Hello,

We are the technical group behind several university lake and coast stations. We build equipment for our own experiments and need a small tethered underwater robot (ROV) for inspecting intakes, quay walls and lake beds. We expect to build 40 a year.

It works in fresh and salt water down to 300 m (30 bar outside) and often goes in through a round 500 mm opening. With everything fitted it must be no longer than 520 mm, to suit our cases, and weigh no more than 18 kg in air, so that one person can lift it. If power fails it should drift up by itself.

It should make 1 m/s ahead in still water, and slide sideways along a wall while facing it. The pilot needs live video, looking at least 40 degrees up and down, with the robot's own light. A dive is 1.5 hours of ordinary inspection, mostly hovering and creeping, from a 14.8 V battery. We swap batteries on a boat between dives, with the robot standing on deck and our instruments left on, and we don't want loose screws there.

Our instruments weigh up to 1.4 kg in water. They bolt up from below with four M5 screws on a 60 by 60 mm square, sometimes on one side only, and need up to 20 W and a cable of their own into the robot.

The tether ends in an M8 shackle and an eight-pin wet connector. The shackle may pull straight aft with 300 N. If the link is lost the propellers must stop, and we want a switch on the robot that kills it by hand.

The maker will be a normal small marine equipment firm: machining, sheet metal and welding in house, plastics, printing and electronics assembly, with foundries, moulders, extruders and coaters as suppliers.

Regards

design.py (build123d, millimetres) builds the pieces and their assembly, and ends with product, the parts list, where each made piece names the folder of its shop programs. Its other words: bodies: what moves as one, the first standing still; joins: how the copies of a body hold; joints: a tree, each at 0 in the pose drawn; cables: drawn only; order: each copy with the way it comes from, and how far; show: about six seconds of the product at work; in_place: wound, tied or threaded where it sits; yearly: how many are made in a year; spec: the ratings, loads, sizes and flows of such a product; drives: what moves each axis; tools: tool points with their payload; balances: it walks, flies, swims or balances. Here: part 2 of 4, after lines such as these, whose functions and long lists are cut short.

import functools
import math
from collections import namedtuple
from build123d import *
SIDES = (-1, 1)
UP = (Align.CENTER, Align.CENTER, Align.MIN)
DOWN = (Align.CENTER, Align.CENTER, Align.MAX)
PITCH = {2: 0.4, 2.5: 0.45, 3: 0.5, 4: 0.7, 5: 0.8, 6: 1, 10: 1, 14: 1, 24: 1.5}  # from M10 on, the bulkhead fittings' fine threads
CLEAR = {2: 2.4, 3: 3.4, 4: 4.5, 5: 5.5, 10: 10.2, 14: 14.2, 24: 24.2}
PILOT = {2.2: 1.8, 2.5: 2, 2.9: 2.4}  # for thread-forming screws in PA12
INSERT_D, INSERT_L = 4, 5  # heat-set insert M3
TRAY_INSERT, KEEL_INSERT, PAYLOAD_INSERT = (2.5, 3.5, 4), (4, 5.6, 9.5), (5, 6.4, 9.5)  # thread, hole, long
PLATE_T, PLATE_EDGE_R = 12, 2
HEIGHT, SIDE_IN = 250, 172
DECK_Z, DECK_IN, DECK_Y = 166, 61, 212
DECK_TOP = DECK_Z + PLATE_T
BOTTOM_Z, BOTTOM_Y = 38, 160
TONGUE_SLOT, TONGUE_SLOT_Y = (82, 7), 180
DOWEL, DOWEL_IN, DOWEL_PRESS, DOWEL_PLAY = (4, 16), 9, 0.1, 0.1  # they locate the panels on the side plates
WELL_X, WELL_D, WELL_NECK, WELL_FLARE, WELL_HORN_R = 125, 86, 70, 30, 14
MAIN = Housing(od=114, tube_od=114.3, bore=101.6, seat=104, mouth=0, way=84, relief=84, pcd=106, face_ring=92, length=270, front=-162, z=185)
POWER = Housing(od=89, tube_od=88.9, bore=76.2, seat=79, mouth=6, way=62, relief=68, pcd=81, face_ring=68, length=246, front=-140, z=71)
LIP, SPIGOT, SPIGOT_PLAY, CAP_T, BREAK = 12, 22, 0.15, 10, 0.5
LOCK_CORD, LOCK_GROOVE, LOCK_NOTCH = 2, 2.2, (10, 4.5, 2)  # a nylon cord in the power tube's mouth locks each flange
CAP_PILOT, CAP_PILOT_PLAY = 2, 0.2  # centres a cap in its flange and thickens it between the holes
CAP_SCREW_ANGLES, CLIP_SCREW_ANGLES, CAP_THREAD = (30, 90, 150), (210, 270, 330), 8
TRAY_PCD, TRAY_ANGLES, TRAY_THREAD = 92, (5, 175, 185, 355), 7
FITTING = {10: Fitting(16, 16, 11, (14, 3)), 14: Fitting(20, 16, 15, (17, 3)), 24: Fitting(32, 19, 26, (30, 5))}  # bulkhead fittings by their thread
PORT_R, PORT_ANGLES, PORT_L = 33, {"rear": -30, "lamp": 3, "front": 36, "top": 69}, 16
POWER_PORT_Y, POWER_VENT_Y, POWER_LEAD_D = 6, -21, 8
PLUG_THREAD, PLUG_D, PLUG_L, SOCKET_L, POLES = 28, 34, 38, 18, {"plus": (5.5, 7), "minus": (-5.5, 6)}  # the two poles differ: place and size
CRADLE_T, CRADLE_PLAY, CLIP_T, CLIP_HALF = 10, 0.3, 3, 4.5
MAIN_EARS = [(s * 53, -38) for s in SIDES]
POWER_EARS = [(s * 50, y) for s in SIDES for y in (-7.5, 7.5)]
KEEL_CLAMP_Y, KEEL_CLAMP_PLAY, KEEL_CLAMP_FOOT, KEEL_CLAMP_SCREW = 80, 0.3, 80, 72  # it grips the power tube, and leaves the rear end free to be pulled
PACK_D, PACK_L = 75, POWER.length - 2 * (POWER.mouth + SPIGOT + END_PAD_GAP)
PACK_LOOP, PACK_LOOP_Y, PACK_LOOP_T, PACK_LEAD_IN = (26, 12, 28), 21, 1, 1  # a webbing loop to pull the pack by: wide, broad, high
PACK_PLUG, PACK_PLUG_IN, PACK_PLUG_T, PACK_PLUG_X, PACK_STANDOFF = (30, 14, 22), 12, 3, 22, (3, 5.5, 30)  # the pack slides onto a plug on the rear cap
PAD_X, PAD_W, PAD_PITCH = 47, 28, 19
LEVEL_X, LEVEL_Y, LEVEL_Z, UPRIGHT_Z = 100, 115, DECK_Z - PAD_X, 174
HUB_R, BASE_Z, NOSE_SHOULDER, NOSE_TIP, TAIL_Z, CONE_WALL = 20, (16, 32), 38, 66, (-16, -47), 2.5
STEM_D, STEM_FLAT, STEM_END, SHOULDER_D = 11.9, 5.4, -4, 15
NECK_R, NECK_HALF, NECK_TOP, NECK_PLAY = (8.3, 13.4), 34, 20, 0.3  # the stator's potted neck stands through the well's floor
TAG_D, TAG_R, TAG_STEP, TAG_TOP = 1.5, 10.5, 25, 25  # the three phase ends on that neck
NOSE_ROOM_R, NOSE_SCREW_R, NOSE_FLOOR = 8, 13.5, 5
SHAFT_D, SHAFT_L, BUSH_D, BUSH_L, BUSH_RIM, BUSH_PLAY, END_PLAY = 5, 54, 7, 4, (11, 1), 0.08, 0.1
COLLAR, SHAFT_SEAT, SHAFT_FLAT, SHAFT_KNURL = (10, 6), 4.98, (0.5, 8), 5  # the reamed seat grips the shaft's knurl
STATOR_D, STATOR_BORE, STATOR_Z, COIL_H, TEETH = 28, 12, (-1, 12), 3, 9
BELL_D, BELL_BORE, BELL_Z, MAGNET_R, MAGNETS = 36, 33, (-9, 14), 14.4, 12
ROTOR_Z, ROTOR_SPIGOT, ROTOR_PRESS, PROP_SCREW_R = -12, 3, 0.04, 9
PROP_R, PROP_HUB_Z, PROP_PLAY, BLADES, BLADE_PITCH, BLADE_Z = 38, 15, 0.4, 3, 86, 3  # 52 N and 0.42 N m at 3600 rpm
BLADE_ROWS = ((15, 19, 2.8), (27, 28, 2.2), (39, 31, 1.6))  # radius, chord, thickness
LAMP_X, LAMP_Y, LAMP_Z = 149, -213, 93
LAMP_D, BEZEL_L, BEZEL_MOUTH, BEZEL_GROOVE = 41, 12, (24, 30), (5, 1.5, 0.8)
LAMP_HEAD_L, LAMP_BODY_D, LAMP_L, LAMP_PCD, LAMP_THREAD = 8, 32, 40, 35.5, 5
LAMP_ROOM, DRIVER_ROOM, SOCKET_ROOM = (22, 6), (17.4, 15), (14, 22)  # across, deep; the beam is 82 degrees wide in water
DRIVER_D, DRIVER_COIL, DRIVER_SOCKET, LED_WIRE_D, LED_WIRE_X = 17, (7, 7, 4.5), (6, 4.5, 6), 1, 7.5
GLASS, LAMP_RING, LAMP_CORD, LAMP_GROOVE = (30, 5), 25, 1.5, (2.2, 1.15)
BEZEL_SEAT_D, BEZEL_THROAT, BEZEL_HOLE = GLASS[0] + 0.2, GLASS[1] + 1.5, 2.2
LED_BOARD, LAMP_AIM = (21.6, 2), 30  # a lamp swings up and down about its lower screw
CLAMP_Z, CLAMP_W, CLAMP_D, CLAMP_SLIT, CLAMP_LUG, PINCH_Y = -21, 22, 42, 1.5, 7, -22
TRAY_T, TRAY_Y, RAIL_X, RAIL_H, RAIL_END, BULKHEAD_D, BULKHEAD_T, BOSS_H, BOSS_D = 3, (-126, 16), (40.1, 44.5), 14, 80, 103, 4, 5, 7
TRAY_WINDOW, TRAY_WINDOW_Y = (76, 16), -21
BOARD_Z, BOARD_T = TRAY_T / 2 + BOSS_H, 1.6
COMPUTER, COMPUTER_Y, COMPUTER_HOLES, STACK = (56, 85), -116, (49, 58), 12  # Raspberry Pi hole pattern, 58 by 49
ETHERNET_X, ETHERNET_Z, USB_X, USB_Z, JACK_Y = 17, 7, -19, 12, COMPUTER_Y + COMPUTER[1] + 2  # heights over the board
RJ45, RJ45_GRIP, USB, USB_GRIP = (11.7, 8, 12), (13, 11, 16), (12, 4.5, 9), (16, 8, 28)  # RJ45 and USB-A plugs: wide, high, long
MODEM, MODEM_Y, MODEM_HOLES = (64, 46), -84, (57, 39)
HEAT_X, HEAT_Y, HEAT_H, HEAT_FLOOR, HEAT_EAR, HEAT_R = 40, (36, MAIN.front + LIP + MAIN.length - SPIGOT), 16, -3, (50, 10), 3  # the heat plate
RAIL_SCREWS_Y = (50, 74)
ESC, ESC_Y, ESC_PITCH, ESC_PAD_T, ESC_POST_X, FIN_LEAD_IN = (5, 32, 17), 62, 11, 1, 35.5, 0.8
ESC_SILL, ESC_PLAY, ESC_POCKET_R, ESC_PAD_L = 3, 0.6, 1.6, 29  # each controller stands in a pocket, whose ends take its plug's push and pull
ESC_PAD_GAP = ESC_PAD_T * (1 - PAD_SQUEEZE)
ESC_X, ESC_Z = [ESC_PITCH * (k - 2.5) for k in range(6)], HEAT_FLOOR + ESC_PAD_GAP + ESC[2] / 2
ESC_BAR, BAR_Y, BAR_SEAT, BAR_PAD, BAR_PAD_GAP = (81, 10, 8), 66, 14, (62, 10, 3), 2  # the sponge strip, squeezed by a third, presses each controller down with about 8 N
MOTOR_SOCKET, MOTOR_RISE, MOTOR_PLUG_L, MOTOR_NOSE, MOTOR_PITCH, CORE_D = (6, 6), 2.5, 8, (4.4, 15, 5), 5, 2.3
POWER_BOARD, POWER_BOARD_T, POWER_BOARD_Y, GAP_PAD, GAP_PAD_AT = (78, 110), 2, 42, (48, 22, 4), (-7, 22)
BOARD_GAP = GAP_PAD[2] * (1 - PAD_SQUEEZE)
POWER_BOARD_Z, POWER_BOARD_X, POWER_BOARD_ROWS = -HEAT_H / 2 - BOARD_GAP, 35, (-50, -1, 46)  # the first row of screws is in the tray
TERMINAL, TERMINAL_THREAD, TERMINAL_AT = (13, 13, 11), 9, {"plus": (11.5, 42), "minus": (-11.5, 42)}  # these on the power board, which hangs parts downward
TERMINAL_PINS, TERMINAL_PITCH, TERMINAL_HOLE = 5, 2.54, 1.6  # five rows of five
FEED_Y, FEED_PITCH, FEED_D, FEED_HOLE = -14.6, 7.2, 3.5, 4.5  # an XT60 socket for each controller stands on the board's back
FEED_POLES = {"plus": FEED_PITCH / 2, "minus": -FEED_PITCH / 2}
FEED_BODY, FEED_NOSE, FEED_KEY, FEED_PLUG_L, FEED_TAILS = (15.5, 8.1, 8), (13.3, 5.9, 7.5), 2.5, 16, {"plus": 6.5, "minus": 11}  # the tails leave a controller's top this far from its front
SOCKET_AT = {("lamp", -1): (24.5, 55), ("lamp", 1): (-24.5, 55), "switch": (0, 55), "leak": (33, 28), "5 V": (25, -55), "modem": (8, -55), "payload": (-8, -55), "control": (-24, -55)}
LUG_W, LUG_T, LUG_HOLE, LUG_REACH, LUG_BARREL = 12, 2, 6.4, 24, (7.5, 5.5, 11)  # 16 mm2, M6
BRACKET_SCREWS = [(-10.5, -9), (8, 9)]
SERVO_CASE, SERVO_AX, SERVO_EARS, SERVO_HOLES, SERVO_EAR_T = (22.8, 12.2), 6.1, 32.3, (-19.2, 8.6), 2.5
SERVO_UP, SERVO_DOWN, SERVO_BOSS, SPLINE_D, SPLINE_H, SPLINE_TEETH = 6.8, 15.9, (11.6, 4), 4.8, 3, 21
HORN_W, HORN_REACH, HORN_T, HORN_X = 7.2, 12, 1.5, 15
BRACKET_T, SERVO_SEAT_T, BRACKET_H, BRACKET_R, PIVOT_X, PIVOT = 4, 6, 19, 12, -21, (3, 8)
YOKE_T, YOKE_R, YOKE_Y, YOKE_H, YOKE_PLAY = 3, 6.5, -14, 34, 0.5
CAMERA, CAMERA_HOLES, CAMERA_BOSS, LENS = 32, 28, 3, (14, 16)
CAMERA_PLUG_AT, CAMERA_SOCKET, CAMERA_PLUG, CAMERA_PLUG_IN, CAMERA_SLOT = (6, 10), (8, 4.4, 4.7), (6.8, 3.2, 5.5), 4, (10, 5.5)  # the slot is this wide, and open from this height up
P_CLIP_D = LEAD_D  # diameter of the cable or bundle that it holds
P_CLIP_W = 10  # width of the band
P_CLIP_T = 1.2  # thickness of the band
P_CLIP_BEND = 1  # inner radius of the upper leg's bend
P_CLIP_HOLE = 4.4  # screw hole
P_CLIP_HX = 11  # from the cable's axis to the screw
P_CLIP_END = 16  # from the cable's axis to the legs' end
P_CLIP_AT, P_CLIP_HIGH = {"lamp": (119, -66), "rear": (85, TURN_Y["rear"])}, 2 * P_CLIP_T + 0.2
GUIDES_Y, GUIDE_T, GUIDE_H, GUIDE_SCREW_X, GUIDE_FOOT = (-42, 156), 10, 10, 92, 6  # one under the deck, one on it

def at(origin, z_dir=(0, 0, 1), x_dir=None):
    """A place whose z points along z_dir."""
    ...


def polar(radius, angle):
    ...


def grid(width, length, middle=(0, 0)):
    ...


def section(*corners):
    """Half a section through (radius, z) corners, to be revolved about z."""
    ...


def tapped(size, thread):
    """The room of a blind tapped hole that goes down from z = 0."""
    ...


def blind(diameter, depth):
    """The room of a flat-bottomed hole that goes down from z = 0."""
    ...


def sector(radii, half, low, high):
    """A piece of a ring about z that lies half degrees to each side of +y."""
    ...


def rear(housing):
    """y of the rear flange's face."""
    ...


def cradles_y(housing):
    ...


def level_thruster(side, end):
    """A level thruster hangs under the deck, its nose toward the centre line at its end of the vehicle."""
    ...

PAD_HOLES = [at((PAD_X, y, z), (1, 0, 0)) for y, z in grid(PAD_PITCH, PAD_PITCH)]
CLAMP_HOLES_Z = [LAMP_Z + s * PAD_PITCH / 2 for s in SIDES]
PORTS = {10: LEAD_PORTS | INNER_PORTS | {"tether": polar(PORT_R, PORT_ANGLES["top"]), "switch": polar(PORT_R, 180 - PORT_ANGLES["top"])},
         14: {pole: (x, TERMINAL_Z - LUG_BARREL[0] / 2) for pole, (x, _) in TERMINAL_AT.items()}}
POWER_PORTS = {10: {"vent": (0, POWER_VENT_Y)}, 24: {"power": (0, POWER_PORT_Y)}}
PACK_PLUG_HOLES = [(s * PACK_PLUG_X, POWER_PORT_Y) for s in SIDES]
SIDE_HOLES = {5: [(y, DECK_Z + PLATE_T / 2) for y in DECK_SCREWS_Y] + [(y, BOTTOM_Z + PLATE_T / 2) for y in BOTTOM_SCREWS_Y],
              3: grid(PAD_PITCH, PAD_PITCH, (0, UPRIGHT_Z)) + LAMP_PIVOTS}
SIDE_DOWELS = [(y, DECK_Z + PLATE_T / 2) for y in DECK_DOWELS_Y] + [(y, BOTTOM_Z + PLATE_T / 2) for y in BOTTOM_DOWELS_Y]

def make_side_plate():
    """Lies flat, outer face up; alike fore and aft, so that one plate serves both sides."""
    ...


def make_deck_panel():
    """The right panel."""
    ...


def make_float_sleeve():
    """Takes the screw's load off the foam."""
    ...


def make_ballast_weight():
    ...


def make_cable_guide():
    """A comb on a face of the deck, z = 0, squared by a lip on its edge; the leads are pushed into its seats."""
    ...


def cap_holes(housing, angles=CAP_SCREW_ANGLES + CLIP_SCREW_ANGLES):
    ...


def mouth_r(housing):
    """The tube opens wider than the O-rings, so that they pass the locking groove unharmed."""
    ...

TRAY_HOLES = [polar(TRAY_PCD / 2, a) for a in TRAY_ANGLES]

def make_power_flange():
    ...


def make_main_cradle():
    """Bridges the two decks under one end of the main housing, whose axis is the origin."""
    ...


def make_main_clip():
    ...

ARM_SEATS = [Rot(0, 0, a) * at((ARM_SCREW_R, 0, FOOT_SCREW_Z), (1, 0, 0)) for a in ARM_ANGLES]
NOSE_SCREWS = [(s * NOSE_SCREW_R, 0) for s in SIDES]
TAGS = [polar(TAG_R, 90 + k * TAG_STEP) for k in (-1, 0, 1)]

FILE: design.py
def make_nose_cone():
    with BuildPart() as cone:
        with BuildSketch(Plane.XZ) as half:
            with BuildLine():
                Polyline((0, NOSE_TIP), (0, NOSE_TIP - 10), (NOSE_ROOM_R, NOSE_TIP - 18), (NOSE_ROOM_R, BASE_Z[1]), (HUB_R, BASE_Z[1]), (HUB_R, NOSE_SHOULDER))
                EllipticalCenterArc((0, NOSE_SHOULDER), HUB_R, NOSE_TIP - NOSE_SHOULDER, 0, arc_size=90)
            make_face()
        revolve(axis=Axis.Z)
        with Locations(*[(x, y, NOSE_TIP) for x, y in NOSE_SCREWS]):
            CounterBoreHole(1.6, 3, NOSE_TIP - BASE_Z[1] - NOSE_FLOOR)
        with Locations((0, 0, BASE_Z[1])):  # lets water in to the front bush
            Box(3, 3 * HUB_R, 2, align=UP, mode=Mode.SUBTRACT)
        Hole(1)  # and the air out at the tip
    return cone.part


PROP_SCREWS = [(s * PROP_SCREW_R, 0) for s in SIDES]


def propeller(hand):
    """Three blades of even pitch on a hub that slips over the magnet ring."""
    with BuildPart() as blade:
        for radius, chord, thickness in BLADE_ROWS:
            with BuildSketch(Plane.YZ.offset(radius)):
                with Locations((0, BLADE_Z)):
                    SlotOverall(chord, thickness, rotation=hand * math.degrees(math.atan(BLADE_PITCH / (2 * math.pi * radius))))
        loft()
        Cylinder(PROP_R, 4 * PROP_HUB_Z, mode=Mode.INTERSECT)
    with BuildPart() as prop:
        Cylinder(HUB_R, 2 * PROP_HUB_Z, rotation=(0, 0, 180 / BLADES))
        with PolarLocations(0, BLADES):
            add(blade.part)
        with Locations((0, 0, ROTOR_Z)):
            Cylinder((BELL_D + PROP_PLAY) / 2, 2 * PROP_HUB_Z, rotation=(0, 0, 180 / BLADES), align=UP, mode=Mode.SUBTRACT)
        with Locations(*PROP_SCREWS):
            Hole(CLEAR[3] / 2)
        with Locations(*[(y, x) for x, y in PROP_SCREWS]):  # cooling water leaves here
            Hole(2)
    return prop.part


def make_right_propeller():
    return propeller(1)


def make_left_propeller():
    return propeller(-1)


def make_shaft():
    """Ground bar, h6. It is knurled at z = 0 for the rotor base and has a flat for the collar's screw."""
    with BuildPart() as shaft:
        Cylinder(SHAFT_D / 2, SHAFT_L, align=UP)
        chamfer(shaft.edges().filter_by(GeomType.CIRCLE), BREAK)
        with Locations((SHAFT_D / 2 - SHAFT_FLAT[0], 0, SHAFT_L)):
            Box(SHAFT_D, SHAFT_D, SHAFT_FLAT[1], align=(Align.MIN, Align.CENTER, Align.MAX), mode=Mode.SUBTRACT)
    return shaft.part


ROTOR_FACE = STEM_END - BUSH_RIM[1] - END_PLAY


def make_rotor_base():
    """Joins the magnet ring, by a knurled spigot, to the shaft; its boss runs on the rear bush."""
    r, spigot, top = BELL_D / 2, (BELL_BORE + ROTOR_PRESS) / 2, BELL_Z[0] + ROTOR_SPIGOT
    with BuildPart() as disc:
        revolve(section((0, ROTOR_Z), (r - BREAK, ROTOR_Z), (r, ROTOR_Z + BREAK), (r, BELL_Z[0]), (spigot, BELL_Z[0]), (spigot, top - BREAK), (spigot - BREAK, top),
                        (BUSH_RIM[0] / 2, top), (BUSH_RIM[0] / 2, ROTOR_FACE), (0, ROTOR_FACE)), Axis.Z)
        Hole(SHAFT_SEAT / 2)
        with Locations(*PROP_SCREWS):
            Hole(3 / 2)
        with Locations(*[(y, x) for x, y in PROP_SCREWS]):
            Hole(2)
    return disc.part


# ---------------------------------------------------------------- lamp

LAMP_SCREWS = [polar(LAMP_PCD / 2, 30 + 60 * k) for k in range(6)]


def make_lamp_body():
    """Three steps behind the glass: the LED board's ledge, the driver's ledge, and room for its socket."""
    head, body, ring = LAMP_D / 2, LAMP_BODY_D / 2, (LAMP_RING + LAMP_CORD) / 2
    with BuildPart() as lamp:
        revolve(section((0, 0), (head - BREAK, 0), (head, -BREAK), (head, BREAK - LAMP_HEAD_L), (head - BREAK, -LAMP_HEAD_L), (body, -LAMP_HEAD_L),
                        (body, 1 - LAMP_L), (body - 1, -LAMP_L), (0, -LAMP_L)), Axis.Z)
        for room in (LAMP_ROOM, DRIVER_ROOM, SOCKET_ROOM):
            add(blind(*room), mode=Mode.SUBTRACT)
        with BuildSketch():
            Circle(ring + LAMP_GROOVE[0] / 2)
            Circle(ring - LAMP_GROOVE[0] / 2, mode=Mode.SUBTRACT)
        extrude(amount=-LAMP_GROOVE[1], mode=Mode.SUBTRACT)
        with Locations(*LAMP_SCREWS):
            add(tapped(2, LAMP_THREAD), mode=Mode.SUBTRACT)
        Hole(10 / 2)  # the penetrator's thread
    return lamp.part


def make_lamp_bezel():
    r, seat = LAMP_D / 2, BEZEL_SEAT_D / 2
    z, width, depth = BEZEL_GROOVE
    with BuildPart() as bezel:
        revolve(section((seat, 0), (r - BREAK, 0), (r, BREAK), (r, z), (r - depth, z), (r - depth, z + width), (r, z + width), (r, BEZEL_L - BREAK), (r - BREAK, BEZEL_L),
                        (BEZEL_MOUTH[1] / 2, BEZEL_L), (BEZEL_MOUTH[0] / 2, BEZEL_THROAT), (BEZEL_MOUTH[0] / 2, GLASS[1]), (seat, GLASS[1])), Axis.Z)
        with Locations(*LAMP_SCREWS):
            Hole(BEZEL_HOLE / 2)
    return bezel.part


CLAMP_FOOT_X = SIDE_IN - LAMP_X
CLAMP_INSERTS = [at((CLAMP_FOOT_X, z - LAMP_Z, 0), (1, 0, 0)) for z in CLAMP_HOLES_Z]
PINCH_INSERT = at((CLAMP_LUG, PINCH_Y, 0), (1, 0, 0))


def make_lamp_clamp():
    """A slit collar round the lamp; its foot, at +x, lies on the side plate."""
    with BuildPart() as clamp:
        with BuildSketch():
            Circle(CLAMP_D / 2)
            Rectangle(CLAMP_FOOT_X, PAD_W, align=(Align.MIN, Align.CENTER))
            with Locations((0, PINCH_Y + 4)):
                RectangleRounded(2 * CLAMP_LUG, 17, 1)
            Circle(LAMP_BODY_D / 2 + 0.05, mode=Mode.SUBTRACT)
            Rectangle(CLAMP_SLIT, CLAMP_D, align=(Align.CENTER, Align.MAX), mode=Mode.SUBTRACT)
        extrude(amount=CLAMP_W / 2, both=True)
        with Locations(*CLAMP_INSERTS):
            add(blind(INSERT_D, INSERT_L + 1), mode=Mode.SUBTRACT)
        with Locations(PINCH_INSERT):
            add(blind(INSERT_D, INSERT_L), mode=Mode.SUBTRACT)
            add(blind(CLEAR[3], 2 * CLAMP_LUG), mode=Mode.SUBTRACT)
        with Locations(at((-CLAMP_LUG, PINCH_Y, 0), (1, 0, 0))):
            add(blind(6.2, CLAMP_LUG), mode=Mode.SUBTRACT)
    return clamp.part


# ---------------------------------------------------------------- electronics and camera

COMPUTER_BOSSES = grid(*COMPUTER_HOLES, (0, COMPUTER_Y + 3.5 + COMPUTER_HOLES[1] / 2))
MODEM_BOSSES = grid(*MODEM_HOLES, (0, MODEM_Y))
POWER_BOARD_HOLES = [(s * POWER_BOARD_X, y) for y in POWER_BOARD_ROWS for s in SIDES]
POWER_BOSSES = [(x, y + POWER_BOARD_Y) for x, y in POWER_BOARD_HOLES]
ESC_POSTS = [(s * ESC_POST_X, BAR_Y) for s in SIDES]
ESC_SLOT, ESC_TOP = ESC[0] + 2 * ESC_PAD_GAP, ESC_Z + ESC[2] / 2
BAR_Z = ESC_TOP + BAR_PAD_GAP
HEAT_WALL = HEAT_X - ESC_X[-1] - ESC_SLOT / 2
RAIL_HOLES = [at((s * HEAT_X, y, 0), (s, 0, 0)) for s in SIDES for y in RAIL_SCREWS_Y]


def heat_plate_outline():
    with BuildSketch() as outline:
        with Locations((0, HEAT_Y[1])):
            Rectangle(2 * HEAT_X, HEAT_Y[1] - HEAT_Y[0], align=(Align.CENTER, Align.MAX))
            Rectangle(2 * HEAT_EAR[0], HEAT_EAR[1], align=(Align.CENTER, Align.MAX))
        fillet(outline.vertices().filter_by(lambda v: abs(v.X) < HEAT_EAR[0] and v.Y < HEAT_Y[1]), HEAT_R)
    return outline.face()


def heat_plate_trough():
    """Plan of the trough, in which five fins are left standing."""
    with BuildSketch() as trough:
        with Locations((0, sum(HEAT_Y) / 2)):
            Rectangle(2 * (HEAT_X - HEAT_WALL), 2 * (HEAT_Y[1] - HEAT_Y[0]))
        with Locations((0, ESC_Y)), GridLocations(ESC_PITCH, 0, len(ESC_X) - 1, 1):
            Rectangle(ESC_PITCH - ESC_SLOT, ESC[1], mode=Mode.SUBTRACT)
    return trough.face()


def controller_pockets():
    with BuildSketch() as pockets:
        with Locations(*[(x, ESC_Y) for x in ESC_X]):
            RectangleRounded(ESC_SLOT, ESC[1] + ESC_PLAY, ESC_POCKET_R)
    return pockets.sketch


def make_heat_plate():
    """The speed controllers stand between its fins and the power board hangs under it; its ears lead their heat into the rear flange."""
    outline, trough, pockets = heat_plate_outline(), heat_plate_trough(), controller_pockets()
    with BuildPart() as plate:
        extrude(outline, HEAT_H / 2, both=True)
        for z, plan in ((HEAT_FLOOR + ESC_SILL, trough), (HEAT_FLOOR, pockets)):
            with BuildSketch(Plane.XY.offset(z)):
                add(plan)
            extrude(amount=HEAT_H, mode=Mode.SUBTRACT)
        chamfer(plate.edges().filter_by(Axis.Y).group_by(Axis.Z)[-1].filter_by(lambda e: abs(e.center().X) < ESC_POST_X), FIN_LEAD_IN)
        with Locations(*[at((x, y, POWER_BOARD_Z), (0, 0, -1)) for x, y in POWER_BOSSES[2:]]):
            Cylinder(BOSS_D / 2, BOARD_GAP, align=DOWN)
            add(tapped(3, TRAY_THREAD), mode=Mode.SUBTRACT)
        with Locations(*[(x, y, HEAT_H / 2) for x, y in ESC_POSTS]):
            add(tapped(3, TRAY_THREAD), mode=Mode.SUBTRACT)
        with Locations(*RAIL_HOLES):
            add(blind(3, HEAT_WALL), mode=Mode.SUBTRACT)
        with Locations(*[at((x, HEAT_Y[1], z), (0, 1, 0)) for x, z in TRAY_HOLES]):
            add(blind(CLEAR[3], HEAT_EAR[1]), mode=Mode.SUBTRACT)
    return plate.part


def make_tray():
    """A shelf behind a round bulkhead; its rails are screwed to the heat plate."""
    with BuildPart() as tray:
        with BuildSketch():
            with Locations((0, sum(TRAY_Y) / 2)):
                Rectangle(2 * RAIL_X[1], TRAY_Y[1] - TRAY_Y[0])
            with Locations((0, TRAY_WINDOW_Y)):
                RectangleRounded(*TRAY_WINDOW, 3, mode=Mode.SUBTRACT)  # wires cross from below here
        extrude(amount=TRAY_T / 2, both=True)
        with Locations(*[(s * sum(RAIL_X) / 2, (TRAY_Y[0] + RAIL_END) / 2) for s in SIDES]):
            Box(RAIL_X[1] - RAIL_X[0], RAIL_END - TRAY_Y[0], RAIL_H)
        chamfer(tray.edges().filter_by(Axis.Z).group_by(Axis.Y)[-1], 2 * BREAK)
        with BuildSketch(Plane.XZ.offset(-TRAY_Y[0])):
            Circle(BULKHEAD_D / 2)
            with Locations((0, 25), (0, -25)):
                SlotOverall(50, 20, mode=Mode.SUBTRACT)
        extrude(amount=-BULKHEAD_T)
        chamfer(tray.faces().sort_by(Axis.Y)[0].outer_wire().edges(), 2 * BREAK)
        with Locations(*[at((x, TRAY_Y[0], z), (0, -1, 0)) for x, z in BRACKET_SCREWS]):
            Cylinder(BOSS_D / 2, BULKHEAD_T + 3, align=DOWN)
            add(blind(PILOT[2.9], BULKHEAD_T + 3), mode=Mode.SUBTRACT)
        with Locations(*COMPUTER_BOSSES):
            Cylinder(BOSS_D / 2, BOARD_Z, align=UP)
            Hole(TRAY_INSERT[1] / 2)
        with Locations(*[at((x, y, -BOARD_Z), (0, 0, -1)) for x, y in MODEM_BOSSES]):
            Cylinder(BOSS_D / 2, BOARD_Z, align=DOWN)
            add(blind(PILOT[2.2], 6), mode=Mode.SUBTRACT)
        with Locations(*[at((x, y, POWER_BOARD_Z), (0, 0, -1)) for x, y in POWER_BOSSES[:2]]):
            Cylinder(BOSS_D / 2, -POWER_BOARD_Z, align=DOWN)
            add(blind(PILOT[2.9], 9), mode=Mode.SUBTRACT)
        with Locations(*RAIL_HOLES):
            Cylinder(CLEAR[3] / 2, RAIL_H, align=UP, mode=Mode.SUBTRACT)
    return tray.part


def make_controller_bar():
    """Presses the six speed controllers into their thermal pads through a sponge strip; its feet stand on the heat plate."""
    with BuildPart() as bar:
        with BuildSketch():
            SlotOverall(*ESC_BAR[:2])
        extrude(amount=ESC_BAR[2])
        with Locations(*[(x, 0) for x, _ in ESC_POSTS]):
            Cylinder(BOSS_D / 2, BAR_Z - HEAT_H / 2, align=DOWN)
        with Locations(*[(x, 0, ESC_BAR[2]) for x, _ in ESC_POSTS]):
            CounterBoreHole(CLEAR[3] / 2, 3.1, BAR_Z + ESC_BAR[2] - HEAT_H / 2 - BAR_SEAT)
    return bar.part


def make_power_board():
    with BuildPart() as board:
        with BuildSketch():
            Rectangle(*POWER_BOARD)
            with Locations(*POWER_BOARD_HOLES):
                Circle(1.6, mode=Mode.SUBTRACT)
            with Locations(*TERMINAL_AT.values()), GridLocations(TERMINAL_PITCH, TERMINAL_PITCH, TERMINAL_PINS, TERMINAL_PINS):
                Circle(TERMINAL_HOLE / 2, mode=Mode.SUBTRACT)
            with Locations(*[(x, FEED_Y + y) for x in ESC_X for y in FEED_POLES.values()]):
                Circle(FEED_HOLE / 2, mode=Mode.SUBTRACT)
        extrude(amount=POWER_BOARD_T)
    return board.part


BRACKET_FOOT = TRAY_Y[0] - MAIN.front


def make_servo_bracket():
    """The origin is the tilt axis, along x. One arm holds the servo, the other the pivot pin."""
    with BuildPart() as bracket:
        with BuildSketch(Plane.XZ.offset(-BRACKET_FOOT)):
            with Locations((-4, 0)):
                RectangleRounded(36, 28, 3)
            with Locations(*BRACKET_SCREWS):
                Circle(1.6, mode=Mode.SUBTRACT)
        extrude(amount=3)
        with BuildSketch(Plane.YZ):
            with Locations((BRACKET_FOOT / 2, 0)):
                Rectangle(BRACKET_FOOT, BRACKET_H)
            Circle(BRACKET_R)
            with Locations((SERVO_CASE[0] / 2 - SERVO_AX, 0)):
                Rectangle(SERVO_CASE[0] + 0.5, SERVO_CASE[1] + 0.5, mode=Mode.SUBTRACT)
            with Locations(*[(-x, 0) for x in SERVO_HOLES]):
                Circle(PILOT[2.2] / 2, mode=Mode.SUBTRACT)
        extrude(amount=-SERVO_SEAT_T)
        with BuildSketch(Plane.YZ.offset(PIVOT_X)):
            Polygon((0, -YOKE_R), (BRACKET_FOOT, -BRACKET_H / 2), (BRACKET_FOOT, BRACKET_H / 2), (0, YOKE_R), align=None)
            Circle(YOKE_R)
            Circle((PIVOT[0] + 0.1) / 2, mode=Mode.SUBTRACT)  # the pin is bonded in
        extrude(amount=BRACKET_T)
    return bracket.part


CAMERA_Y = YOKE_Y - YOKE_T - CAMERA_BOSS


def make_camera_cradle():
    """A yoke round the servo: the horn lies in the groove of one arm, the other turns on the pin."""
    left, right = PIVOT_X - YOKE_PLAY - YOKE_T, HORN_X + YOKE_T
    with BuildPart() as cradle:
        with BuildSketch(Plane.XZ.offset(-YOKE_Y)):
            with Locations(((left + right) / 2, 0)):
                RectangleRounded(right - left, YOKE_H, 2)
            with Locations((CAMERA_PLUG_AT[0], YOKE_H / 2)):  # the camera's socket stands in this slot, and its lead is laid in from above
                RectangleRounded(CAMERA_SLOT[0], YOKE_H - 2 * CAMERA_SLOT[1], 1.5, mode=Mode.SUBTRACT)
        extrude(amount=YOKE_T)
        with BuildSketch(Plane.XZ.offset(-YOKE_Y)):
            with GridLocations(CAMERA_HOLES, CAMERA_HOLES, 2, 2):
                Circle(2.5)
        extrude(amount=YOKE_T + CAMERA_BOSS)
        for x, thickness in ((left, YOKE_T), (HORN_X - HORN_T, YOKE_T + HORN_T)):
            with BuildSketch(Plane.YZ.offset(x)):
                Polygon((0, YOKE_R), (YOKE_Y, YOKE_R + 3), (YOKE_Y, -YOKE_R - 3), (0, -YOKE_R), align=None)
                Circle(YOKE_R)
            extrude(amount=thickness)
        with Locations((HORN_X, -HORN_REACH - 0.5, 0)):
            Box(HORN_T, 2 * HORN_REACH, HORN_W + 0.2, align=(Align.MAX, Align.MIN, Align.CENTER), mode=Mode.SUBTRACT)
        with Locations(at((right, 0, 0), (1, 0, 0))):
            add(blind(CLEAR[2], YOKE_T), mode=Mode.SUBTRACT)
        with Locations(at((left, 0, 0), (-1, 0, 0))):
            add(blind(PIVOT[0] + 0.25, YOKE_T), mode=Mode.SUBTRACT)
        with Locations(*[at((x, CAMERA_Y, z), (0, -1, 0)) for x, z in grid(CAMERA_HOLES, CAMERA_HOLES)]):
            add(blind(PILOT[2.2], YOKE_T + CAMERA_BOSS), mode=Mode.SUBTRACT)
    return cradle.part


# ---------------------------------------------------------------- bought parts

SCREW_HEADS = {("ISO4762", 2): (3.8, 2, 1.5), ("ISO4762", 2.5): (4.5, 2.5, 2), ("ISO4762", 3): (5.5, 3, 2.5), ("ISO4762", 4): (7, 4, 3), ("ISO4762", 5): (8.5, 5, 4),
               ("ISO7380", 3): (5.7, 1.65, 2), ("ISO7380", 4): (7.6, 2.2, 2.5), ("ISO7380", 5): (9.5, 2.75, 3), ("ISO7380", 6): (10.5, 3.3, 4),
               ("TAPPING", 2.2): (4.2, 1.8, 1.5), ("TAPPING", 2.9): (5.5, 2.4, 2)}  # across, high, key


def make_screw(kind, size, length):
    across, high, key = SCREW_HEADS[kind, size]
    r, tip = size / 2, (0.8 * size, 0.4 * size) if kind == "TAPPING" else (0.12 * size, 0.12 * size)
    crown = {"ISO4762": (0.9 * high, 0.46 * across), "ISO7380": (0.15 * high, 0.22 * across), "TAPPING": (0.5 * high, 0.33 * across)}[kind]
    with BuildPart() as screw:
        with BuildSketch(Plane.XZ):
            with BuildLine():
                Polyline((crown[1], high), (0, high), (0, -length), (r - tip[1], -length), (r, tip[0] - length), (r, 0), (across / 2, 0), (across / 2, crown[0]))
                SagittaArc((crown[1], high), (across / 2, crown[0]), 0.1 * (high - crown[0]))
            make_face()
        revolve(axis=Axis.Z)
        with BuildSketch(Plane.XY.offset(high)):
            RegularPolygon(key / 2, 6, major_radius=False)
        extrude(amount=-0.55 * high, mode=Mode.SUBTRACT)
    return screw.part


ARM_SCREW_L = 10


def make_arm_screw():
    with BuildPart() as screw:
        revolve(section((0, 0), (2.3, 0), (2.3, -0.4), (1.25, -1.45), (1.25, 1 - ARM_SCREW_L), (0.8, -ARM_SCREW_L), (0, -ARM_SCREW_L)), Axis.Z)
        with BuildSketch():
            RegularPolygon(0.9, 6)
        extrude(amount=-0.9, mode=Mode.SUBTRACT)
    return screw.part


def make_ring(outside, bore, length):
    """Washers and bands."""
    with BuildPart() as ring:
        Cylinder(outside / 2, length, align=UP)
        Hole(bore / 2)
    return ring.part


def make_insert(size, hole, length, rim=None):
    """As it sits: its knurl has melted into the wall of the hole"""
    with BuildPart() as insert:
        Cylinder(hole / 2, length, align=DOWN)
        if rim:
            Cylinder(rim[0] / 2, rim[1], align=UP)
        Hole(size / 2)
    return insert.part


def make_pin(diameter, length):
    with BuildPart() as pin:
        Cylinder(diameter / 2, length, align=UP)
        chamfer(pin.edges().filter_by(GeomType.CIRCLE), diameter / 10)
    return pin.part


def make_nut(size, across, high, collar=0):
    with BuildPart() as nut:
        with BuildSketch():
            RegularPolygon(across / 2, 6, major_radius=False)
        extrude(amount=high)
        if collar:
            Cylinder(0.47 * across, high + collar, align=UP)
        Hole(size / 2)
    return nut.part


def make_o_ring(bore, cord):
    with BuildPart() as ring:
        Torus((bore + cord) / 2, cord / 2)
    return ring.part


def make_set_screw():
    with BuildPart() as screw:
        Cylinder(3 / 2, 3, align=DOWN)
        chamfer(screw.faces().sort_by(Axis.Z)[0].edges(), 0.35)
        with BuildSketch():
            RegularPolygon(0.75, 6, major_radius=False)
        extrude(amount=-1.2, mode=Mode.SUBTRACT)
    return screw.part


def stator_neck():
    """The stator's potting carries the three phase ends up into the base's well."""
    with BuildPart() as neck:
        add(sector(NECK_R, NECK_HALF, STATOR_Z[1], NECK_TOP))
        with Locations(*[(x, y, NECK_TOP) for x, y in TAGS]):
            Cylinder(TAG_D / 2, TAG_TOP - NECK_TOP, align=UP)
    return neck.part


def make_stator():
    """Nine wound teeth, potted, with a flat in the bore."""
    high, middle, neck = STATOR_Z[1] - STATOR_Z[0], sum(STATOR_Z) / 2, stator_neck()
    with BuildPart() as stator:
        with BuildSketch(Plane.XY.offset(STATOR_Z[0])):
            Circle(STATOR_D / 2)
            Circle(STATOR_D / 2 - 1.2, mode=Mode.SUBTRACT)
            with PolarLocations(STATOR_D / 2, TEETH, 180 / TEETH):
                Rectangle(4, 2, mode=Mode.SUBTRACT)
            Circle(SHOULDER_D / 2 + 0.5)
        extrude(amount=high)
        with Locations((0, 0, middle)), PolarLocations(10.3, TEETH):
            Box(5.2, 5, high + 2 * COIL_H)
        add(neck)
        with BuildSketch(Plane.XY.offset(STATOR_Z[0])):
            Circle(STATOR_BORE / 2)
            with Locations((STEM_FLAT + 0.05, 0)):
                Rectangle(STATOR_BORE, STATOR_BORE, align=(Align.MIN, Align.CENTER), mode=Mode.SUBTRACT)
        extrude(amount=high, mode=Mode.SUBTRACT)
    return stator.part


def make_magnet_ring():
    with BuildPart() as bell:
        with BuildSketch(Plane.XY.offset(STATOR_Z[0] - 1)):
            Circle(BELL_BORE / 2)
            Circle(MAGNET_R, mode=Mode.SUBTRACT)
            with PolarLocations(BELL_BORE / 2, MAGNETS):
                Rectangle(6, 1.5, mode=Mode.SUBTRACT)
        extrude(amount=STATOR_Z[1] - STATOR_Z[0] + 2)
        revolve(section((BELL_BORE / 2, BELL_Z[0]), (BELL_D / 2, BELL_Z[0]), (BELL_D / 2, BELL_Z[1]), (BELL_BORE / 2, BELL_Z[1])), Axis.Z)
    return bell.part


def make_bush():
    bore = (SHAFT_D + BUSH_PLAY) / 2
    with BuildPart() as bush:
        revolve(section((bore, -BUSH_L), (BUSH_D / 2 - 0.3, -BUSH_L), (BUSH_D / 2, 0.5 - BUSH_L), (BUSH_D / 2, 0), (BUSH_RIM[0] / 2, 0),
                        (BUSH_RIM[0] / 2, BUSH_RIM[1]), (bore + 0.3, BUSH_RIM[1]), (bore, BUSH_RIM[1] - 0.3)), Axis.Z)
    return bush.part


def make_collar():
    with BuildPart() as collar:
        Cylinder(COLLAR[0] / 2, COLLAR[1], align=UP)
        Hole(SHAFT_D / 2 + 0.01)
        with Locations(at((0, 0, COLLAR[1] / 2), (1, 0, 0))):
            Cylinder(3 / 2, COLLAR[0], align=UP, mode=Mode.SUBTRACT)
    return collar.part


PORT_CORD, PORT_GROOVE, PORT_BODY_L = 1.5, (2.2, 1.15), 9


def bulkhead_fitting(size, top, bore=0):
    """A threaded stem under a body with spanner flats and an O-ring groove; top lists the (radius, z) corners above the body."""
    body, stem, ring, _ = FITTING[size]
    inner, outer = [(ring + PORT_CORD + s * PORT_GROOVE[0]) / 2 for s in SIDES]
    with BuildPart() as fitting:
        revolve(section((0, -stem), (size / 2 - 0.6, -stem), (size / 2, 0.6 - stem), (size / 2, 0), (inner, 0), (inner, PORT_GROOVE[1]), (outer, PORT_GROOVE[1]), (outer, 0),
                        (body / 2, 0), (body / 2, PORT_BODY_L), *top, (0, top[-1][1])), Axis.Z)
        with Locations(*[(s * body / 2, 0, 3) for s in SIDES]):
            Box(2, body, 5, align=UP, mode=Mode.SUBTRACT)
        if bore:
            Hole(bore / 2)
    return fitting.part

def make_penetrator(size, lead):
    """Its hexagon plug wedges a rubber cone onto the lead's jacket."""
    neck = FITTING[size].body / 2 - 2.5
    with BuildPart() as gland:
        add(bulkhead_fitting(size, [(neck, PORT_BODY_L), (neck, PORT_L)]))
        with BuildSketch(Plane.XY.offset(PORT_L)):
            RegularPolygon(neck + 0.5, 6, major_radius=False)
        extrude(amount=-5)
        Hole(lead / 2)
    return gland.part


def make_vent_plug():
    return bulkhead_fitting(10, [(5, 9), (5, 10), (7.5, 10), (7.5, 14), (6.5, 15)])


def make_blank_plug():
    """Shuts the hole that a payload's penetrator takes."""
    return bulkhead_fitting(10, [(7, 10)])


def make_switch():
    return bulkhead_fitting(10, [(5, 9), (5, 11), (7.5, 11), (7.5, 19), (6, 20)])


def make_depth_sensor():
    return bulkhead_fitting(10, [(7, 10), (2.5, 10), (2.5, 8)])


def make_tether_connector():
    """Its neck carries the coupling past the other fittings, where fingers reach the tether's locking sleeve."""
    return bulkhead_fitting(10, [(6.2, 9), (6.2, 26), (7.5, 26), (7.5, 38), (6.2, 38), (6.2, 40)])


def make_power_socket():
    with BuildPart() as socket:
        add(bulkhead_fitting(24, [(PLUG_THREAD / 2, PORT_BODY_L), (PLUG_THREAD / 2, SOCKET_L)]))
        for x, diameter in POLES.values():
            with Locations((x, 0, SOCKET_L)):
                add(blind(diameter, 10), mode=Mode.SUBTRACT)
    return socket.part


def make_power_plug():
    """Its pins go in one way only, and its sleeve screws onto the socket; the origin is the socket's."""
    r, thread_r, rim = PLUG_D / 2, PLUG_THREAD / 2, PORT_BODY_L + 1
    with BuildPart() as plug:
        revolve(section((0, SOCKET_L), (thread_r, SOCKET_L), (thread_r, rim), (r, rim), (r, SOCKET_L + 8), (thread_r, SOCKET_L + 9), (thread_r - 3, PLUG_L), (0, PLUG_L)), Axis.Z)
        for x, diameter in POLES.values():
            with Locations((x, 0, SOCKET_L)):
                Cylinder(diameter / 2, 9, align=DOWN)
    return plug.part


def keyed(width, height, cut):
    """The section of a plug that goes in one way only."""
    with BuildSketch() as face:
        Rectangle(width, height)
        chamfer(face.vertices().group_by(Axis.X)[0], cut)
    return face.face()


def make_battery_pack():
    """The end that faces +z has the pull loop, whose webbing runs round the cells under the sleeve; the power socket; and the charger's socket for the cell taps and the thermistor."""
    end, (wide, broad, high) = Plane.XY.offset(PACK_L / 2), PACK_LOOP
    socket = keyed(*PACK_PLUG[:2], 4)
    with BuildPart() as pack:
        Cylinder(PACK_D / 2, PACK_L)
        fillet(pack.edges().filter_by(GeomType.CIRCLE), 1)
        with BuildSketch(end):
            with Locations((0, POWER_PORT_Y)):
                add(socket)
            with Locations((0, -16)):
                Rectangle(20, 6)
        extrude(amount=-PACK_PLUG_IN, mode=Mode.SUBTRACT)
        chamfer(pack.faces().sort_by(Axis.Z)[-1].inner_wires().sort_by(SortBy.LENGTH)[-1].edges(), PACK_LEAD_IN)
        with BuildSketch(Plane.XZ.offset(-PACK_LOOP_Y)):
            with Locations((0, PACK_L / 2)):
                SlotOverall(2 * high, wide, rotation=90)
                SlotOverall(2 * (high - PACK_LOOP_T), wide - 2 * PACK_LOOP_T, rotation=90, mode=Mode.SUBTRACT)
        extrude(amount=broad / 2, both=True)
    return pack.part


def make_battery_plug():
    """Its flange lies on two standoffs at z = 0; behind it are the solder cups for the power socket's tails."""
    nose = keyed(*PACK_PLUG[:2], 4)
    with BuildPart() as plug:
        with BuildSketch():
            SlotOverall(2 * PACK_PLUG_X + 10, PACK_PLUG[1])
        extrude(amount=-PACK_PLUG_T)
        extrude(nose, PACK_PLUG[2], dir=(0, 0, -1))
        chamfer(plug.faces().sort_by(Axis.Z)[0].edges(), PACK_LEAD_IN)
        with Locations(*[(x, 0) for x, _ in POLES.values()]):
            Cylinder(POWER_LEAD_D / 2, 8, align=UP)
        with Locations(*[(x, 0) for x, _ in PACK_PLUG_HOLES]):
            Hole(CLEAR[3] / 2)
    return plug.part


def make_locking_cord():
    """Its end stands in the tube's notch, toward +y, to be pulled by."""
    r = mouth_r(POWER)
    with BuildPart() as cord:
        with BuildSketch(Plane.YZ):
            with Locations((r, 0)):
                Circle(LOCK_CORD / 2)
        revolve(axis=Axis.Z, revolution_arc=350)
        with Locations((-LOCK_CORD, r - 0.5, 0)):
            Box(LOCK_CORD, 6, LOCK_CORD - 0.5, align=(Align.CENTER, Align.MIN, Align.CENTER))
    return cord.part


def make_battery_terminal():
    """Its 25 pins are soldered through the board and are left out here"""
    with BuildPart() as terminal:
        Box(*TERMINAL, align=UP)
        with Locations((0, 0, TERMINAL[2])):
            add(blind(6, TERMINAL_THREAD + 1), mode=Mode.SUBTRACT)
    return terminal.part


def make_lug():
    """The palm lies on z = 0, and the wire leaves along +y."""
    outside, bore, length = LUG_BARREL
    with BuildPart() as lug:
        with BuildSketch():
            Circle(LUG_W / 2)
            Rectangle(LUG_W, LUG_W / 2, align=(Align.CENTER, Align.MIN))
            Circle(LUG_HOLE / 2, mode=Mode.SUBTRACT)
        extrude(amount=LUG_T)
        with BuildSketch(Plane.XZ.offset(-LUG_W / 2)):
            with Locations((0, LUG_T / 2)):
                RectangleRounded(LUG_W, LUG_T, 0.2 * LUG_T)
        with BuildSketch(Plane.XZ.offset(length - LUG_REACH)):
            with Locations((0, outside / 2)):
                RectangleRounded(outside, outside, outside / 2 - 0.02)
        loft()
        with Locations(at((0, LUG_REACH, outside / 2), (0, 1, 0))):
            Cylinder(outside / 2, length, align=DOWN)
            add(blind(bore, length), mode=Mode.SUBTRACT)
    return lug.part


def make_pad(width, length, thickness):
    with BuildPart() as pad:
        Box(width, length, thickness, align=DOWN)
    return pad.part


def make_thermal_pad():
    """Folded round a speed controller's lower edge, at z = 0, with its glass cloth outward, which slides into the fins."""
    with BuildPart() as pad:
        with Locations((0, 0, -ESC_PAD_T)):
            Box(ESC[0] + 2 * ESC_PAD_T, ESC_PAD_L, HEAT_H / 2 - HEAT_FLOOR, align=UP)
        Box(*ESC, align=UP, mode=Mode.SUBTRACT)
    return pad.part


def module(size, middle, holes, hole, parts):
    """A bought board, with its larger parts as (x, y, width, length, height)."""
    with BuildPart() as board:
        with BuildSketch():
            with Locations(middle):
                RectangleRounded(*size, 3)
            with Locations(*holes):
                Circle(hole / 2, mode=Mode.SUBTRACT)
        extrude(amount=BOARD_T)
        for x, y, width, length, height in parts:
            with Locations((x, y, BOARD_T)):
                Box(width, length, height, align=UP)
    return board.part


def make_computer():
    with BuildPart() as computer:
        add(module(COMPUTER, (0, COMPUTER_Y + COMPUTER[1] / 2), COMPUTER_BOSSES, 2.7,
                   [(ETHERNET_X, JACK_Y - 10, 16, 20, 13.5), (-1, JACK_Y - 9, 14, 18, 16), (USB_X, JACK_Y - 9, 14, 18, 16), (0, COMPUTER_Y + 30, 15, 15, 8),
                    (-24.5, COMPUTER_Y + 32.5, 5, 50, STACK)]))
        for x, z, mouth in ((ETHERNET_X, ETHERNET_Z, RJ45), (USB_X, USB_Z, USB)):
            with Locations(at((x, JACK_Y, BOARD_T + z), (0, 1, 0))):
                Box(*mouth, align=DOWN, mode=Mode.SUBTRACT)
    return computer.part


def make_flight_controller():
    return module((COMPUTER[0], 65), (0, COMPUTER_Y + 32.5), COMPUTER_BOSSES, 2.7,
                  [(0, COMPUTER_Y + 53, 46, 7, 6), (0, COMPUTER_Y + 14, 40, 6, 4), (-8, COMPUTER_Y + 33, 10, 10, 2), (8, COMPUTER_Y + 40, 8, 5, 4)])


def make_modem():
    """Its Ethernet jack and its terminals for the supply and the tether's pair face +y."""
    edge = MODEM[1] / 2
    with BuildPart() as modem:
        add(module(MODEM, (0, 0), grid(*MODEM_HOLES), 2.4, [(-ETHERNET_X, edge - 8, 16, 16, 13.5), (SOCKET_AT["modem"][0], edge - 4, 7, 8, 8), (0, edge - 4, 7, 8, 8), (6, -4, 26, 20, 6)]))
        with Locations(at((-ETHERNET_X, edge, BOARD_T + ETHERNET_Z), (0, 1, 0))):
            Box(*RJ45, align=DOWN, mode=Mode.SUBTRACT)
    return modem.part


def make_data_plug(nose, grip, elbow=0):
    """The socket's face is z = 0; an elbow turns the lead toward +y."""
    with BuildPart() as plug:
        Box(*nose, align=DOWN)
        with Locations((0, elbow / 2)):
            Box(grip[0], grip[1] + elbow, grip[2], align=UP)
        fillet(plug.faces().sort_by(Axis.Z)[-1].edges(), 1.5)
    return plug.part


def make_speed_controller():
    """Stands on edge, with the motor's socket toward +y."""
    mouth = keyed(*MOTOR_NOSE[:2], 1.5)
    with BuildPart() as controller:
        Box(*ESC)
        fillet(controller.edges().filter_by(Axis.Y), 1)
        with Locations(at((0, ESC[1] / 2, MOTOR_RISE), (0, 1, 0))):
            Box(MOTOR_SOCKET[0], ESC[2], MOTOR_SOCKET[1], align=UP)
        with BuildSketch(Plane(at((0, ESC[1] / 2 + MOTOR_SOCKET[1], MOTOR_RISE), (0, 1, 0)))):
            add(mouth)
        extrude(amount=-MOTOR_NOSE[2], mode=Mode.SUBTRACT)
    return controller.part


def make_motor_plug():
    """Its contacts are crimped on the cores and clicked in after the lead has passed its penetrator."""
    nose = keyed(*MOTOR_NOSE[:2], 1.5)
    with BuildPart() as plug:
        Box(MOTOR_SOCKET[0], ESC[2], MOTOR_PLUG_L, align=UP)
        extrude(nose, MOTOR_NOSE[2], dir=(0, 0, -1))
    return plug.part


def make_feed_socket():
    """The chamfered end, toward -x, is minus. Its two pins are soldered through the board and are left out here"""
    body, nose = keyed(*FEED_BODY[:2], FEED_KEY), keyed(*FEED_NOSE[:2], FEED_KEY - 0.6)
    with BuildPart() as socket:
        extrude(nose, FEED_BODY[2] + FEED_NOSE[2], dir=(0, 0, 1))
        chamfer(socket.faces().sort_by(Axis.Z)[-1].edges(), BREAK)
        extrude(body, FEED_BODY[2], dir=(0, 0, 1))
    return socket.part


def make_feed_plug():
    """It comes fitted on the controller's two tails, and its shroud goes over the socket one way only."""
    body, mouth = keyed(*FEED_BODY[:2], FEED_KEY), keyed(*FEED_NOSE[:2], FEED_KEY - 0.6)
    with BuildPart() as plug:
        extrude(body, FEED_PLUG_L, dir=(0, 0, 1))
        extrude(mouth, FEED_NOSE[2], dir=(0, 0, 1), mode=Mode.SUBTRACT)
    return plug.part


STANDOFF_THREAD = 6


def make_standoff(size, across, length):
    undercut = 1.5 * PITCH[size]
    with BuildPart() as standoff:
        Cylinder(0.59 * across, length, align=UP)
        chamfer(standoff.edges().filter_by(GeomType.CIRCLE), 0.08 * across)
        with BuildSketch():
            RegularPolygon(across / 2, 6, major_radius=False, rotation=30)
        extrude(amount=length, mode=Mode.INTERSECT)
        with Locations((0, 0, length)):
            Hole(size / 2, STANDOFF_THREAD)
        Cylinder(size / 2 - 0.65 * PITCH[size], undercut, align=DOWN)
        with Locations((0, 0, -undercut)):
            Cylinder(size / 2, STANDOFF_THREAD - undercut, align=DOWN)
        chamfer(standoff.edges().group_by(Axis.Z)[0], 0.6 * PITCH[size])
    return standoff.part


def make_leak_probe():
    with BuildPart() as probe:
        Box(14, 6, 3, align=UP)
    return probe.part


def make_servo_case():
    middle = SERVO_AX - SERVO_CASE[0] / 2
    with BuildPart() as case:
        with Locations((middle, 0, -SERVO_DOWN)):
            Box(*SERVO_CASE, SERVO_UP + SERVO_DOWN, align=UP)
        with BuildSketch():
            with Locations((middle, 0)):
                RectangleRounded(SERVO_EARS, SERVO_CASE[1], 1)
            with Locations(*[(x, 0) for x in SERVO_HOLES]):
                Circle(1.15, mode=Mode.SUBTRACT)
        extrude(amount=SERVO_EAR_T)
        with BuildSketch(Plane.XY.offset(SERVO_UP)):
            Circle(SERVO_BOSS[0] / 2)
            with Locations((-6.6, 0)):
                Circle(2.8)
        extrude(amount=SERVO_BOSS[1])
        with Locations((0, 0, SERVO_UP + SERVO_BOSS[1])):
            add(blind(SPLINE_D + 0.2, 2), mode=Mode.SUBTRACT)
    return case.part


SPLINE_TOP = SERVO_UP + SERVO_BOSS[1] + SPLINE_H


def make_servo_output():
    with BuildPart() as output:
        with Locations((0, 0, SPLINE_TOP)):
            Cylinder(SPLINE_D / 2, SPLINE_H + 2, align=DOWN)
            add(blind(2, 4.6), mode=Mode.SUBTRACT)
        with Locations((0, 0, SPLINE_TOP)), PolarLocations(SPLINE_D / 2, SPLINE_TEETH):
            Box(0.6, 0.32, SPLINE_H, align=DOWN, mode=Mode.SUBTRACT)
    return output.part


def make_servo_horn():
    with BuildPart() as horn:
        with BuildSketch(Plane.XY.offset(HORN_X)):
            with Locations(((HORN_REACH - HORN_W / 2) / 2, 0)):
                SlotOverall(HORN_REACH + HORN_W / 2, HORN_W)
        extrude(amount=-HORN_T)
        with Locations((0, 0, HORN_X)):
            Cylinder(HORN_W / 2, 3.7, align=DOWN)
        with Locations((0, 0, SPLINE_TOP)):
            add(blind(SPLINE_D, SPLINE_H), mode=Mode.SUBTRACT)
        with Locations((0, 0, SPLINE_TOP)), PolarLocations(SPLINE_D / 2, SPLINE_TEETH):
            Box(0.56, 0.3, SPLINE_H - 0.5, align=DOWN)
        Hole(1.1)
    return horn.part


def make_camera():
    with BuildPart() as camera:
        add(module((CAMERA, CAMERA), (0, 0), grid(CAMERA_HOLES, CAMERA_HOLES), 2.3, [(0, 0, 16, 16, 6)]))
        Cylinder(LENS[0] / 2, BOARD_T + LENS[1], align=UP)
        with Locations((0, 0, BOARD_T + LENS[1])):
            add(blind(LENS[0] - 4, 1), mode=Mode.SUBTRACT)
        with Locations((*CAMERA_PLUG_AT, -CAMERA_SOCKET[2])):  # the lead's socket, on the back
            Box(*CAMERA_SOCKET, align=UP)
            Box(*CAMERA_PLUG[:2], CAMERA_PLUG_IN, align=UP, mode=Mode.SUBTRACT)
    return camera.part


def make_lamp_glass():
    with BuildPart() as glass:
        Cylinder(GLASS[0] / 2, GLASS[1], align=UP)
    return glass.part


def make_led_driver():
    """Its coil and capacitors stand toward the LED board; the lead's socket hangs under it."""
    with BuildPart() as driver:
        Cylinder(DRIVER_D / 2, BOARD_T, align=UP)
        with Locations((0, 0, BOARD_T)):
            Box(*DRIVER_COIL, align=UP)
            with GridLocations(0, DRIVER_COIL[1] + 4, 1, 2):
                Box(3.2, 2.5, 2.5, align=UP)
        Box(*DRIVER_SOCKET, align=DOWN)
    return driver.part


def make_led_board():
    """The driver's two wires come up through it to pads on its face."""
    with BuildPart() as board:
        Cylinder(LED_BOARD[0] / 2, LED_BOARD[1], align=UP)
        with GridLocations(2 * LED_WIRE_X, 0, 2, 1):
            Hole(LED_WIRE_D / 2 + 0.25)
        Box(5, 5, LED_BOARD[1] + 1, align=UP)
        with Locations((0, 0, LED_BOARD[1] + 1)):
            Cone(2.3, 1.2, 2, align=UP)
    return board.part


def make_reflector():
    """Hollow underneath, over the LED board's pads."""
    r, high = LED_BOARD[0] / 2, LAMP_ROOM[1] - LED_BOARD[1]
    with BuildPart() as reflector:
        revolve(section((4, 0), (5.6, 0), (6.6, 0.8), (7.8, 1.3), (r - 0.8, 1.3), (r - 0.8, 0), (r, 0), (r, high), (r - 0.6, high), (7.8, high / 2)), Axis.Z)
    return reflector.part


def make_p_clip_band():
    r, b = P_CLIP_D / 2 + P_CLIP_T / 2, P_CLIP_BEND + P_CLIP_T / 2  # to the middle of the band: the loop, the upper leg's bend
    zl, zu = r + P_CLIP_T / 2, 1.5 * P_CLIP_T + 0.2
    fall = math.asin((zl - zu - b) / (r + b))
    xb = (r + b) * math.cos(fall)
    deg = math.degrees(fall)
    with BuildPart() as band:
        with BuildLine(Plane.XZ) as path:
            Line((P_CLIP_END, P_CLIP_T / 2), (0, P_CLIP_T / 2))
            CenterArc((0, zl), r, -90, -270 - deg)
            CenterArc((xb, zu + b), b, 180 - deg, 90 + deg)
            Line((xb, zu), (P_CLIP_END, zu))
        with BuildSketch(Plane(origin=(P_CLIP_END, 0, P_CLIP_T / 2), x_dir=(0, 1, 0), z_dir=(-1, 0, 0))):
            Rectangle(P_CLIP_W, P_CLIP_T)
        sweep(path=path.line)
        with Locations((P_CLIP_HX, 0)):
            Cylinder(P_CLIP_HOLE / 2, 10, mode=Mode.SUBTRACT)
        fillet(band.edges().filter_by(Axis.Z).group_by(Axis.X)[-1], 0.4 * P_CLIP_W)  # the legs' rounded ends
    return band.part


# ---------------------------------------------------------------- places

THRUSTERS = {"front left": level_thruster(-1, -1), "front right": level_thruster(1, -1), "rear left": level_thruster(-1, 1), "rear right": level_thruster(1, 1),
             "upright left": at((-WELL_X, 0, UPRIGHT_Z), (0, 0, 1), (-1, 0, 0)), "upright right": at((WELL_X, 0, UPRIGHT_Z))}
UNITS = list(THRUSTERS.values())
CORES = [t * Rot(0, 0, turn) for t, turn in zip(UNITS, (180, 0, 180, 0, 180, 0))]  # each base is turned so that its lead points the way it runs
RIGHT_HANDED = (1, 3, 5)  # those on the left are left-handed, so the torques cancel when it runs ahead, slides or dives
PADS = [t * hole for t in UNITS for hole in PAD_HOLES]
PAD_SCREWS = [p * Pos(0, 0, PLATE_T) for p in PADS]
ARM_SCREWS = [t * seat for t in UNITS for seat in ARM_SEATS]
COLLAR_Z = BASE_Z[1] + BUSH_RIM[1] + END_PLAY
SET_SCREWS = [t * at((SHAFT_D / 2 - SHAFT_FLAT[0] + 3, 0, COLLAR_Z + COLLAR[1] / 2), (1, 0, 0)) for t in CORES]

SIDE_PLATES = [at((s * SIDE_IN, 0, 0), (s, 0, 0), (0, s, 0)) for s in SIDES]
FRAME_SCREWS = [p * Pos(y, z, PLATE_T) for p in SIDE_PLATES for y, z in SIDE_HOLES[5]]
TRIM_WEIGHT = Location((0, -TONGUE_SLOT_Y, BOTTOM_Z), (0, 0, 90))
DOWELS = [p * Pos(y, z, -DOWEL_IN) for p in SIDE_PLATES for y, z in SIDE_DOWELS]
GUIDES = [at((0, y, z), (0, 0, up), (s, 0, 0)) for y, z, up in zip(GUIDES_Y, (DECK_Z, DECK_TOP), SIDES) for s in SIDES]
P_CLIPS = [at((s * x, y, DECK_Z), (0, 0, -1), (0, -1, 0)) for x, y in P_CLIP_AT.values() for s in SIDES]

MAIN_ENDS, POWER_ENDS = ([at((0, h.front, h.z), (0, -1, 0)), at((0, rear(h), h.z), (0, 1, 0), (-1, 0, 0))] for h in (MAIN, POWER))
ENDS = [(MAIN, e) for e in MAIN_ENDS] + [(POWER, e) for e in POWER_ENDS]
CLIPPED_ENDS = ENDS[:-1]  # the power housing's rear end has no clip: it pulls out with the pack
CAP_SCREWS = [e * Pos(x, y, CAP_T) for h, e in ENDS for x, y in cap_holes(h, CAP_SCREW_ANGLES)] + [POWER_ENDS[1] * Pos(x, y, CAP_T) for x, y in cap_holes(POWER, CLIP_SCREW_ANGLES)]
CLIP_SCREWS = [e * Pos(x, y, CAP_T + CLIP_T) for h, e in CLIPPED_ENDS for x, y in cap_holes(h, CLIP_SCREW_ANGLES)]
EAR_SCREWS = [e * Pos(x, y, CAP_T + CLIP_T) for h, e in CLIPPED_ENDS for x, y in (MAIN_EARS if h is MAIN else POWER_EARS)]
KEEL_CLAMP = at((0, KEEL_CLAMP_Y - CRADLE_T / 2, POWER.z), (0, 1, 0), (-1, 0, 0))
MAIN_PORT = {job: MAIN_ENDS[1] * Pos(x, y, CAP_T) for places in PORTS.values() for job, (x, y) in places.items()}
POWER_PORT = {job: POWER_ENDS[1] * Pos(x, y, CAP_T) for places in POWER_PORTS.values() for job, (x, y) in places.items()}
LAMPS = [at((s * LAMP_X, LAMP_Y, LAMP_Z), (0, -1, 0)) for s in SIDES]
CLAMPS = [at((s * LAMP_X, LAMP_Y - CLAMP_Z, LAMP_Z), (0, -s, 0), (s, 0, 0)) for s in SIDES]
LAMP_PORTS = [lamp * at((0, 0, -LAMP_L), (0, 0, -1)) for lamp in LAMPS]
SMALL_PORTS = [*[MAIN_PORT[job] for job in PORTS[10]], POWER_PORT["vent"], *LAMP_PORTS]
SEAL_SEAT, NUT_SEAT = Pos(0, 0, PORT_GROOVE[1] / 2), at((0, 0, -CAP_T - CAP_PILOT), (0, 0, -1))
PACK = at((0, sum(cradles_y(POWER)) / 2, POWER.z), (0, 1, 0), (-1, 0, 0))
PACK_POSTS = [POWER_ENDS[1] * at((x, y, -CAP_PILOT), (0, 0, -1)) for x, y in PACK_PLUG_HOLES]
PACK_PLUG_AT = POWER_ENDS[1] * Pos(0, POWER_PORT_Y, -CAP_PILOT - PACK_STANDOFF[2])

TRAY = Pos(0, 0, MAIN.z)
POWER_BOARD_AT = TRAY * at((0, POWER_BOARD_Y, POWER_BOARD_Z), (0, 0, -1), (-1, 0, 0))
TERMINALS = {pole: POWER_BOARD_AT * Pos(x, y, POWER_BOARD_T) for pole, (x, y) in TERMINAL_AT.items()}
LUGS = {pole: p * Pos(0, 0, TERMINAL[2]) for pole, p in TERMINALS.items()}
FEED_SOCKETS = [TRAY * at((x, POWER_BOARD_Y + FEED_Y, POWER_BOARD_Z), x_dir=(0, 1, 0)) for x in ESC_X]
MOTOR_PLUGS = [TRAY * at((x, ESC_Y + ESC[1] / 2 + MOTOR_SOCKET[1], ESC_Z + MOTOR_RISE), (0, 1, 0)) for x in ESC_X]
MODEM_AT = TRAY * at((0, MODEM_Y, -BOARD_Z), (0, 0, -1), (-1, 0, 0))
MODEM_JACK = MODEM_AT * at((-ETHERNET_X, MODEM[1] / 2, BOARD_T + ETHERNET_Z), (0, 1, 0))
ETHERNET_JACK, USB_JACK = [TRAY * at((x, JACK_Y, BOARD_Z + BOARD_T + z), (0, 1, 0)) for x, z in ((ETHERNET_X, ETHERNET_Z), (USB_X, USB_Z))]
ELBOW = 6
STACK_Z = BOARD_Z + BOARD_T + STACK
PIVOT_AT = Pos(0, MAIN.front, MAIN.z)
SERVO = PIVOT_AT * at((0, 0, 0), (1, 0, 0), (0, -1, 0))
CAMERA_AT = PIVOT_AT * at((0, CAMERA_Y, 0), (0, -1, 0))
CAMERA_PLUG_END = CAMERA_AT * Pos(*CAMERA_PLUG_AT, CAMERA_PLUG_IN - CAMERA_SOCKET[2] - CAMERA_PLUG[2])
LEAK_PROBE = TRAY * at((0, HEAT_Y[1], -TRAY_PCD / 2), (0, -1, 0))

if __name__ == "__main__":
    side_plate, deck_panel, sleeve, weight, guide = make_side_plate(), make_deck_panel(), make_float_sleeve(), make_ballast_weight(), make_cable_guide()
    power_flange, main_cradle, main_clip, locking_cord, dowel = make_power_flange(), make_main_cradle(), make_main_clip(), make_locking_cord(), make_pin(*DOWEL)
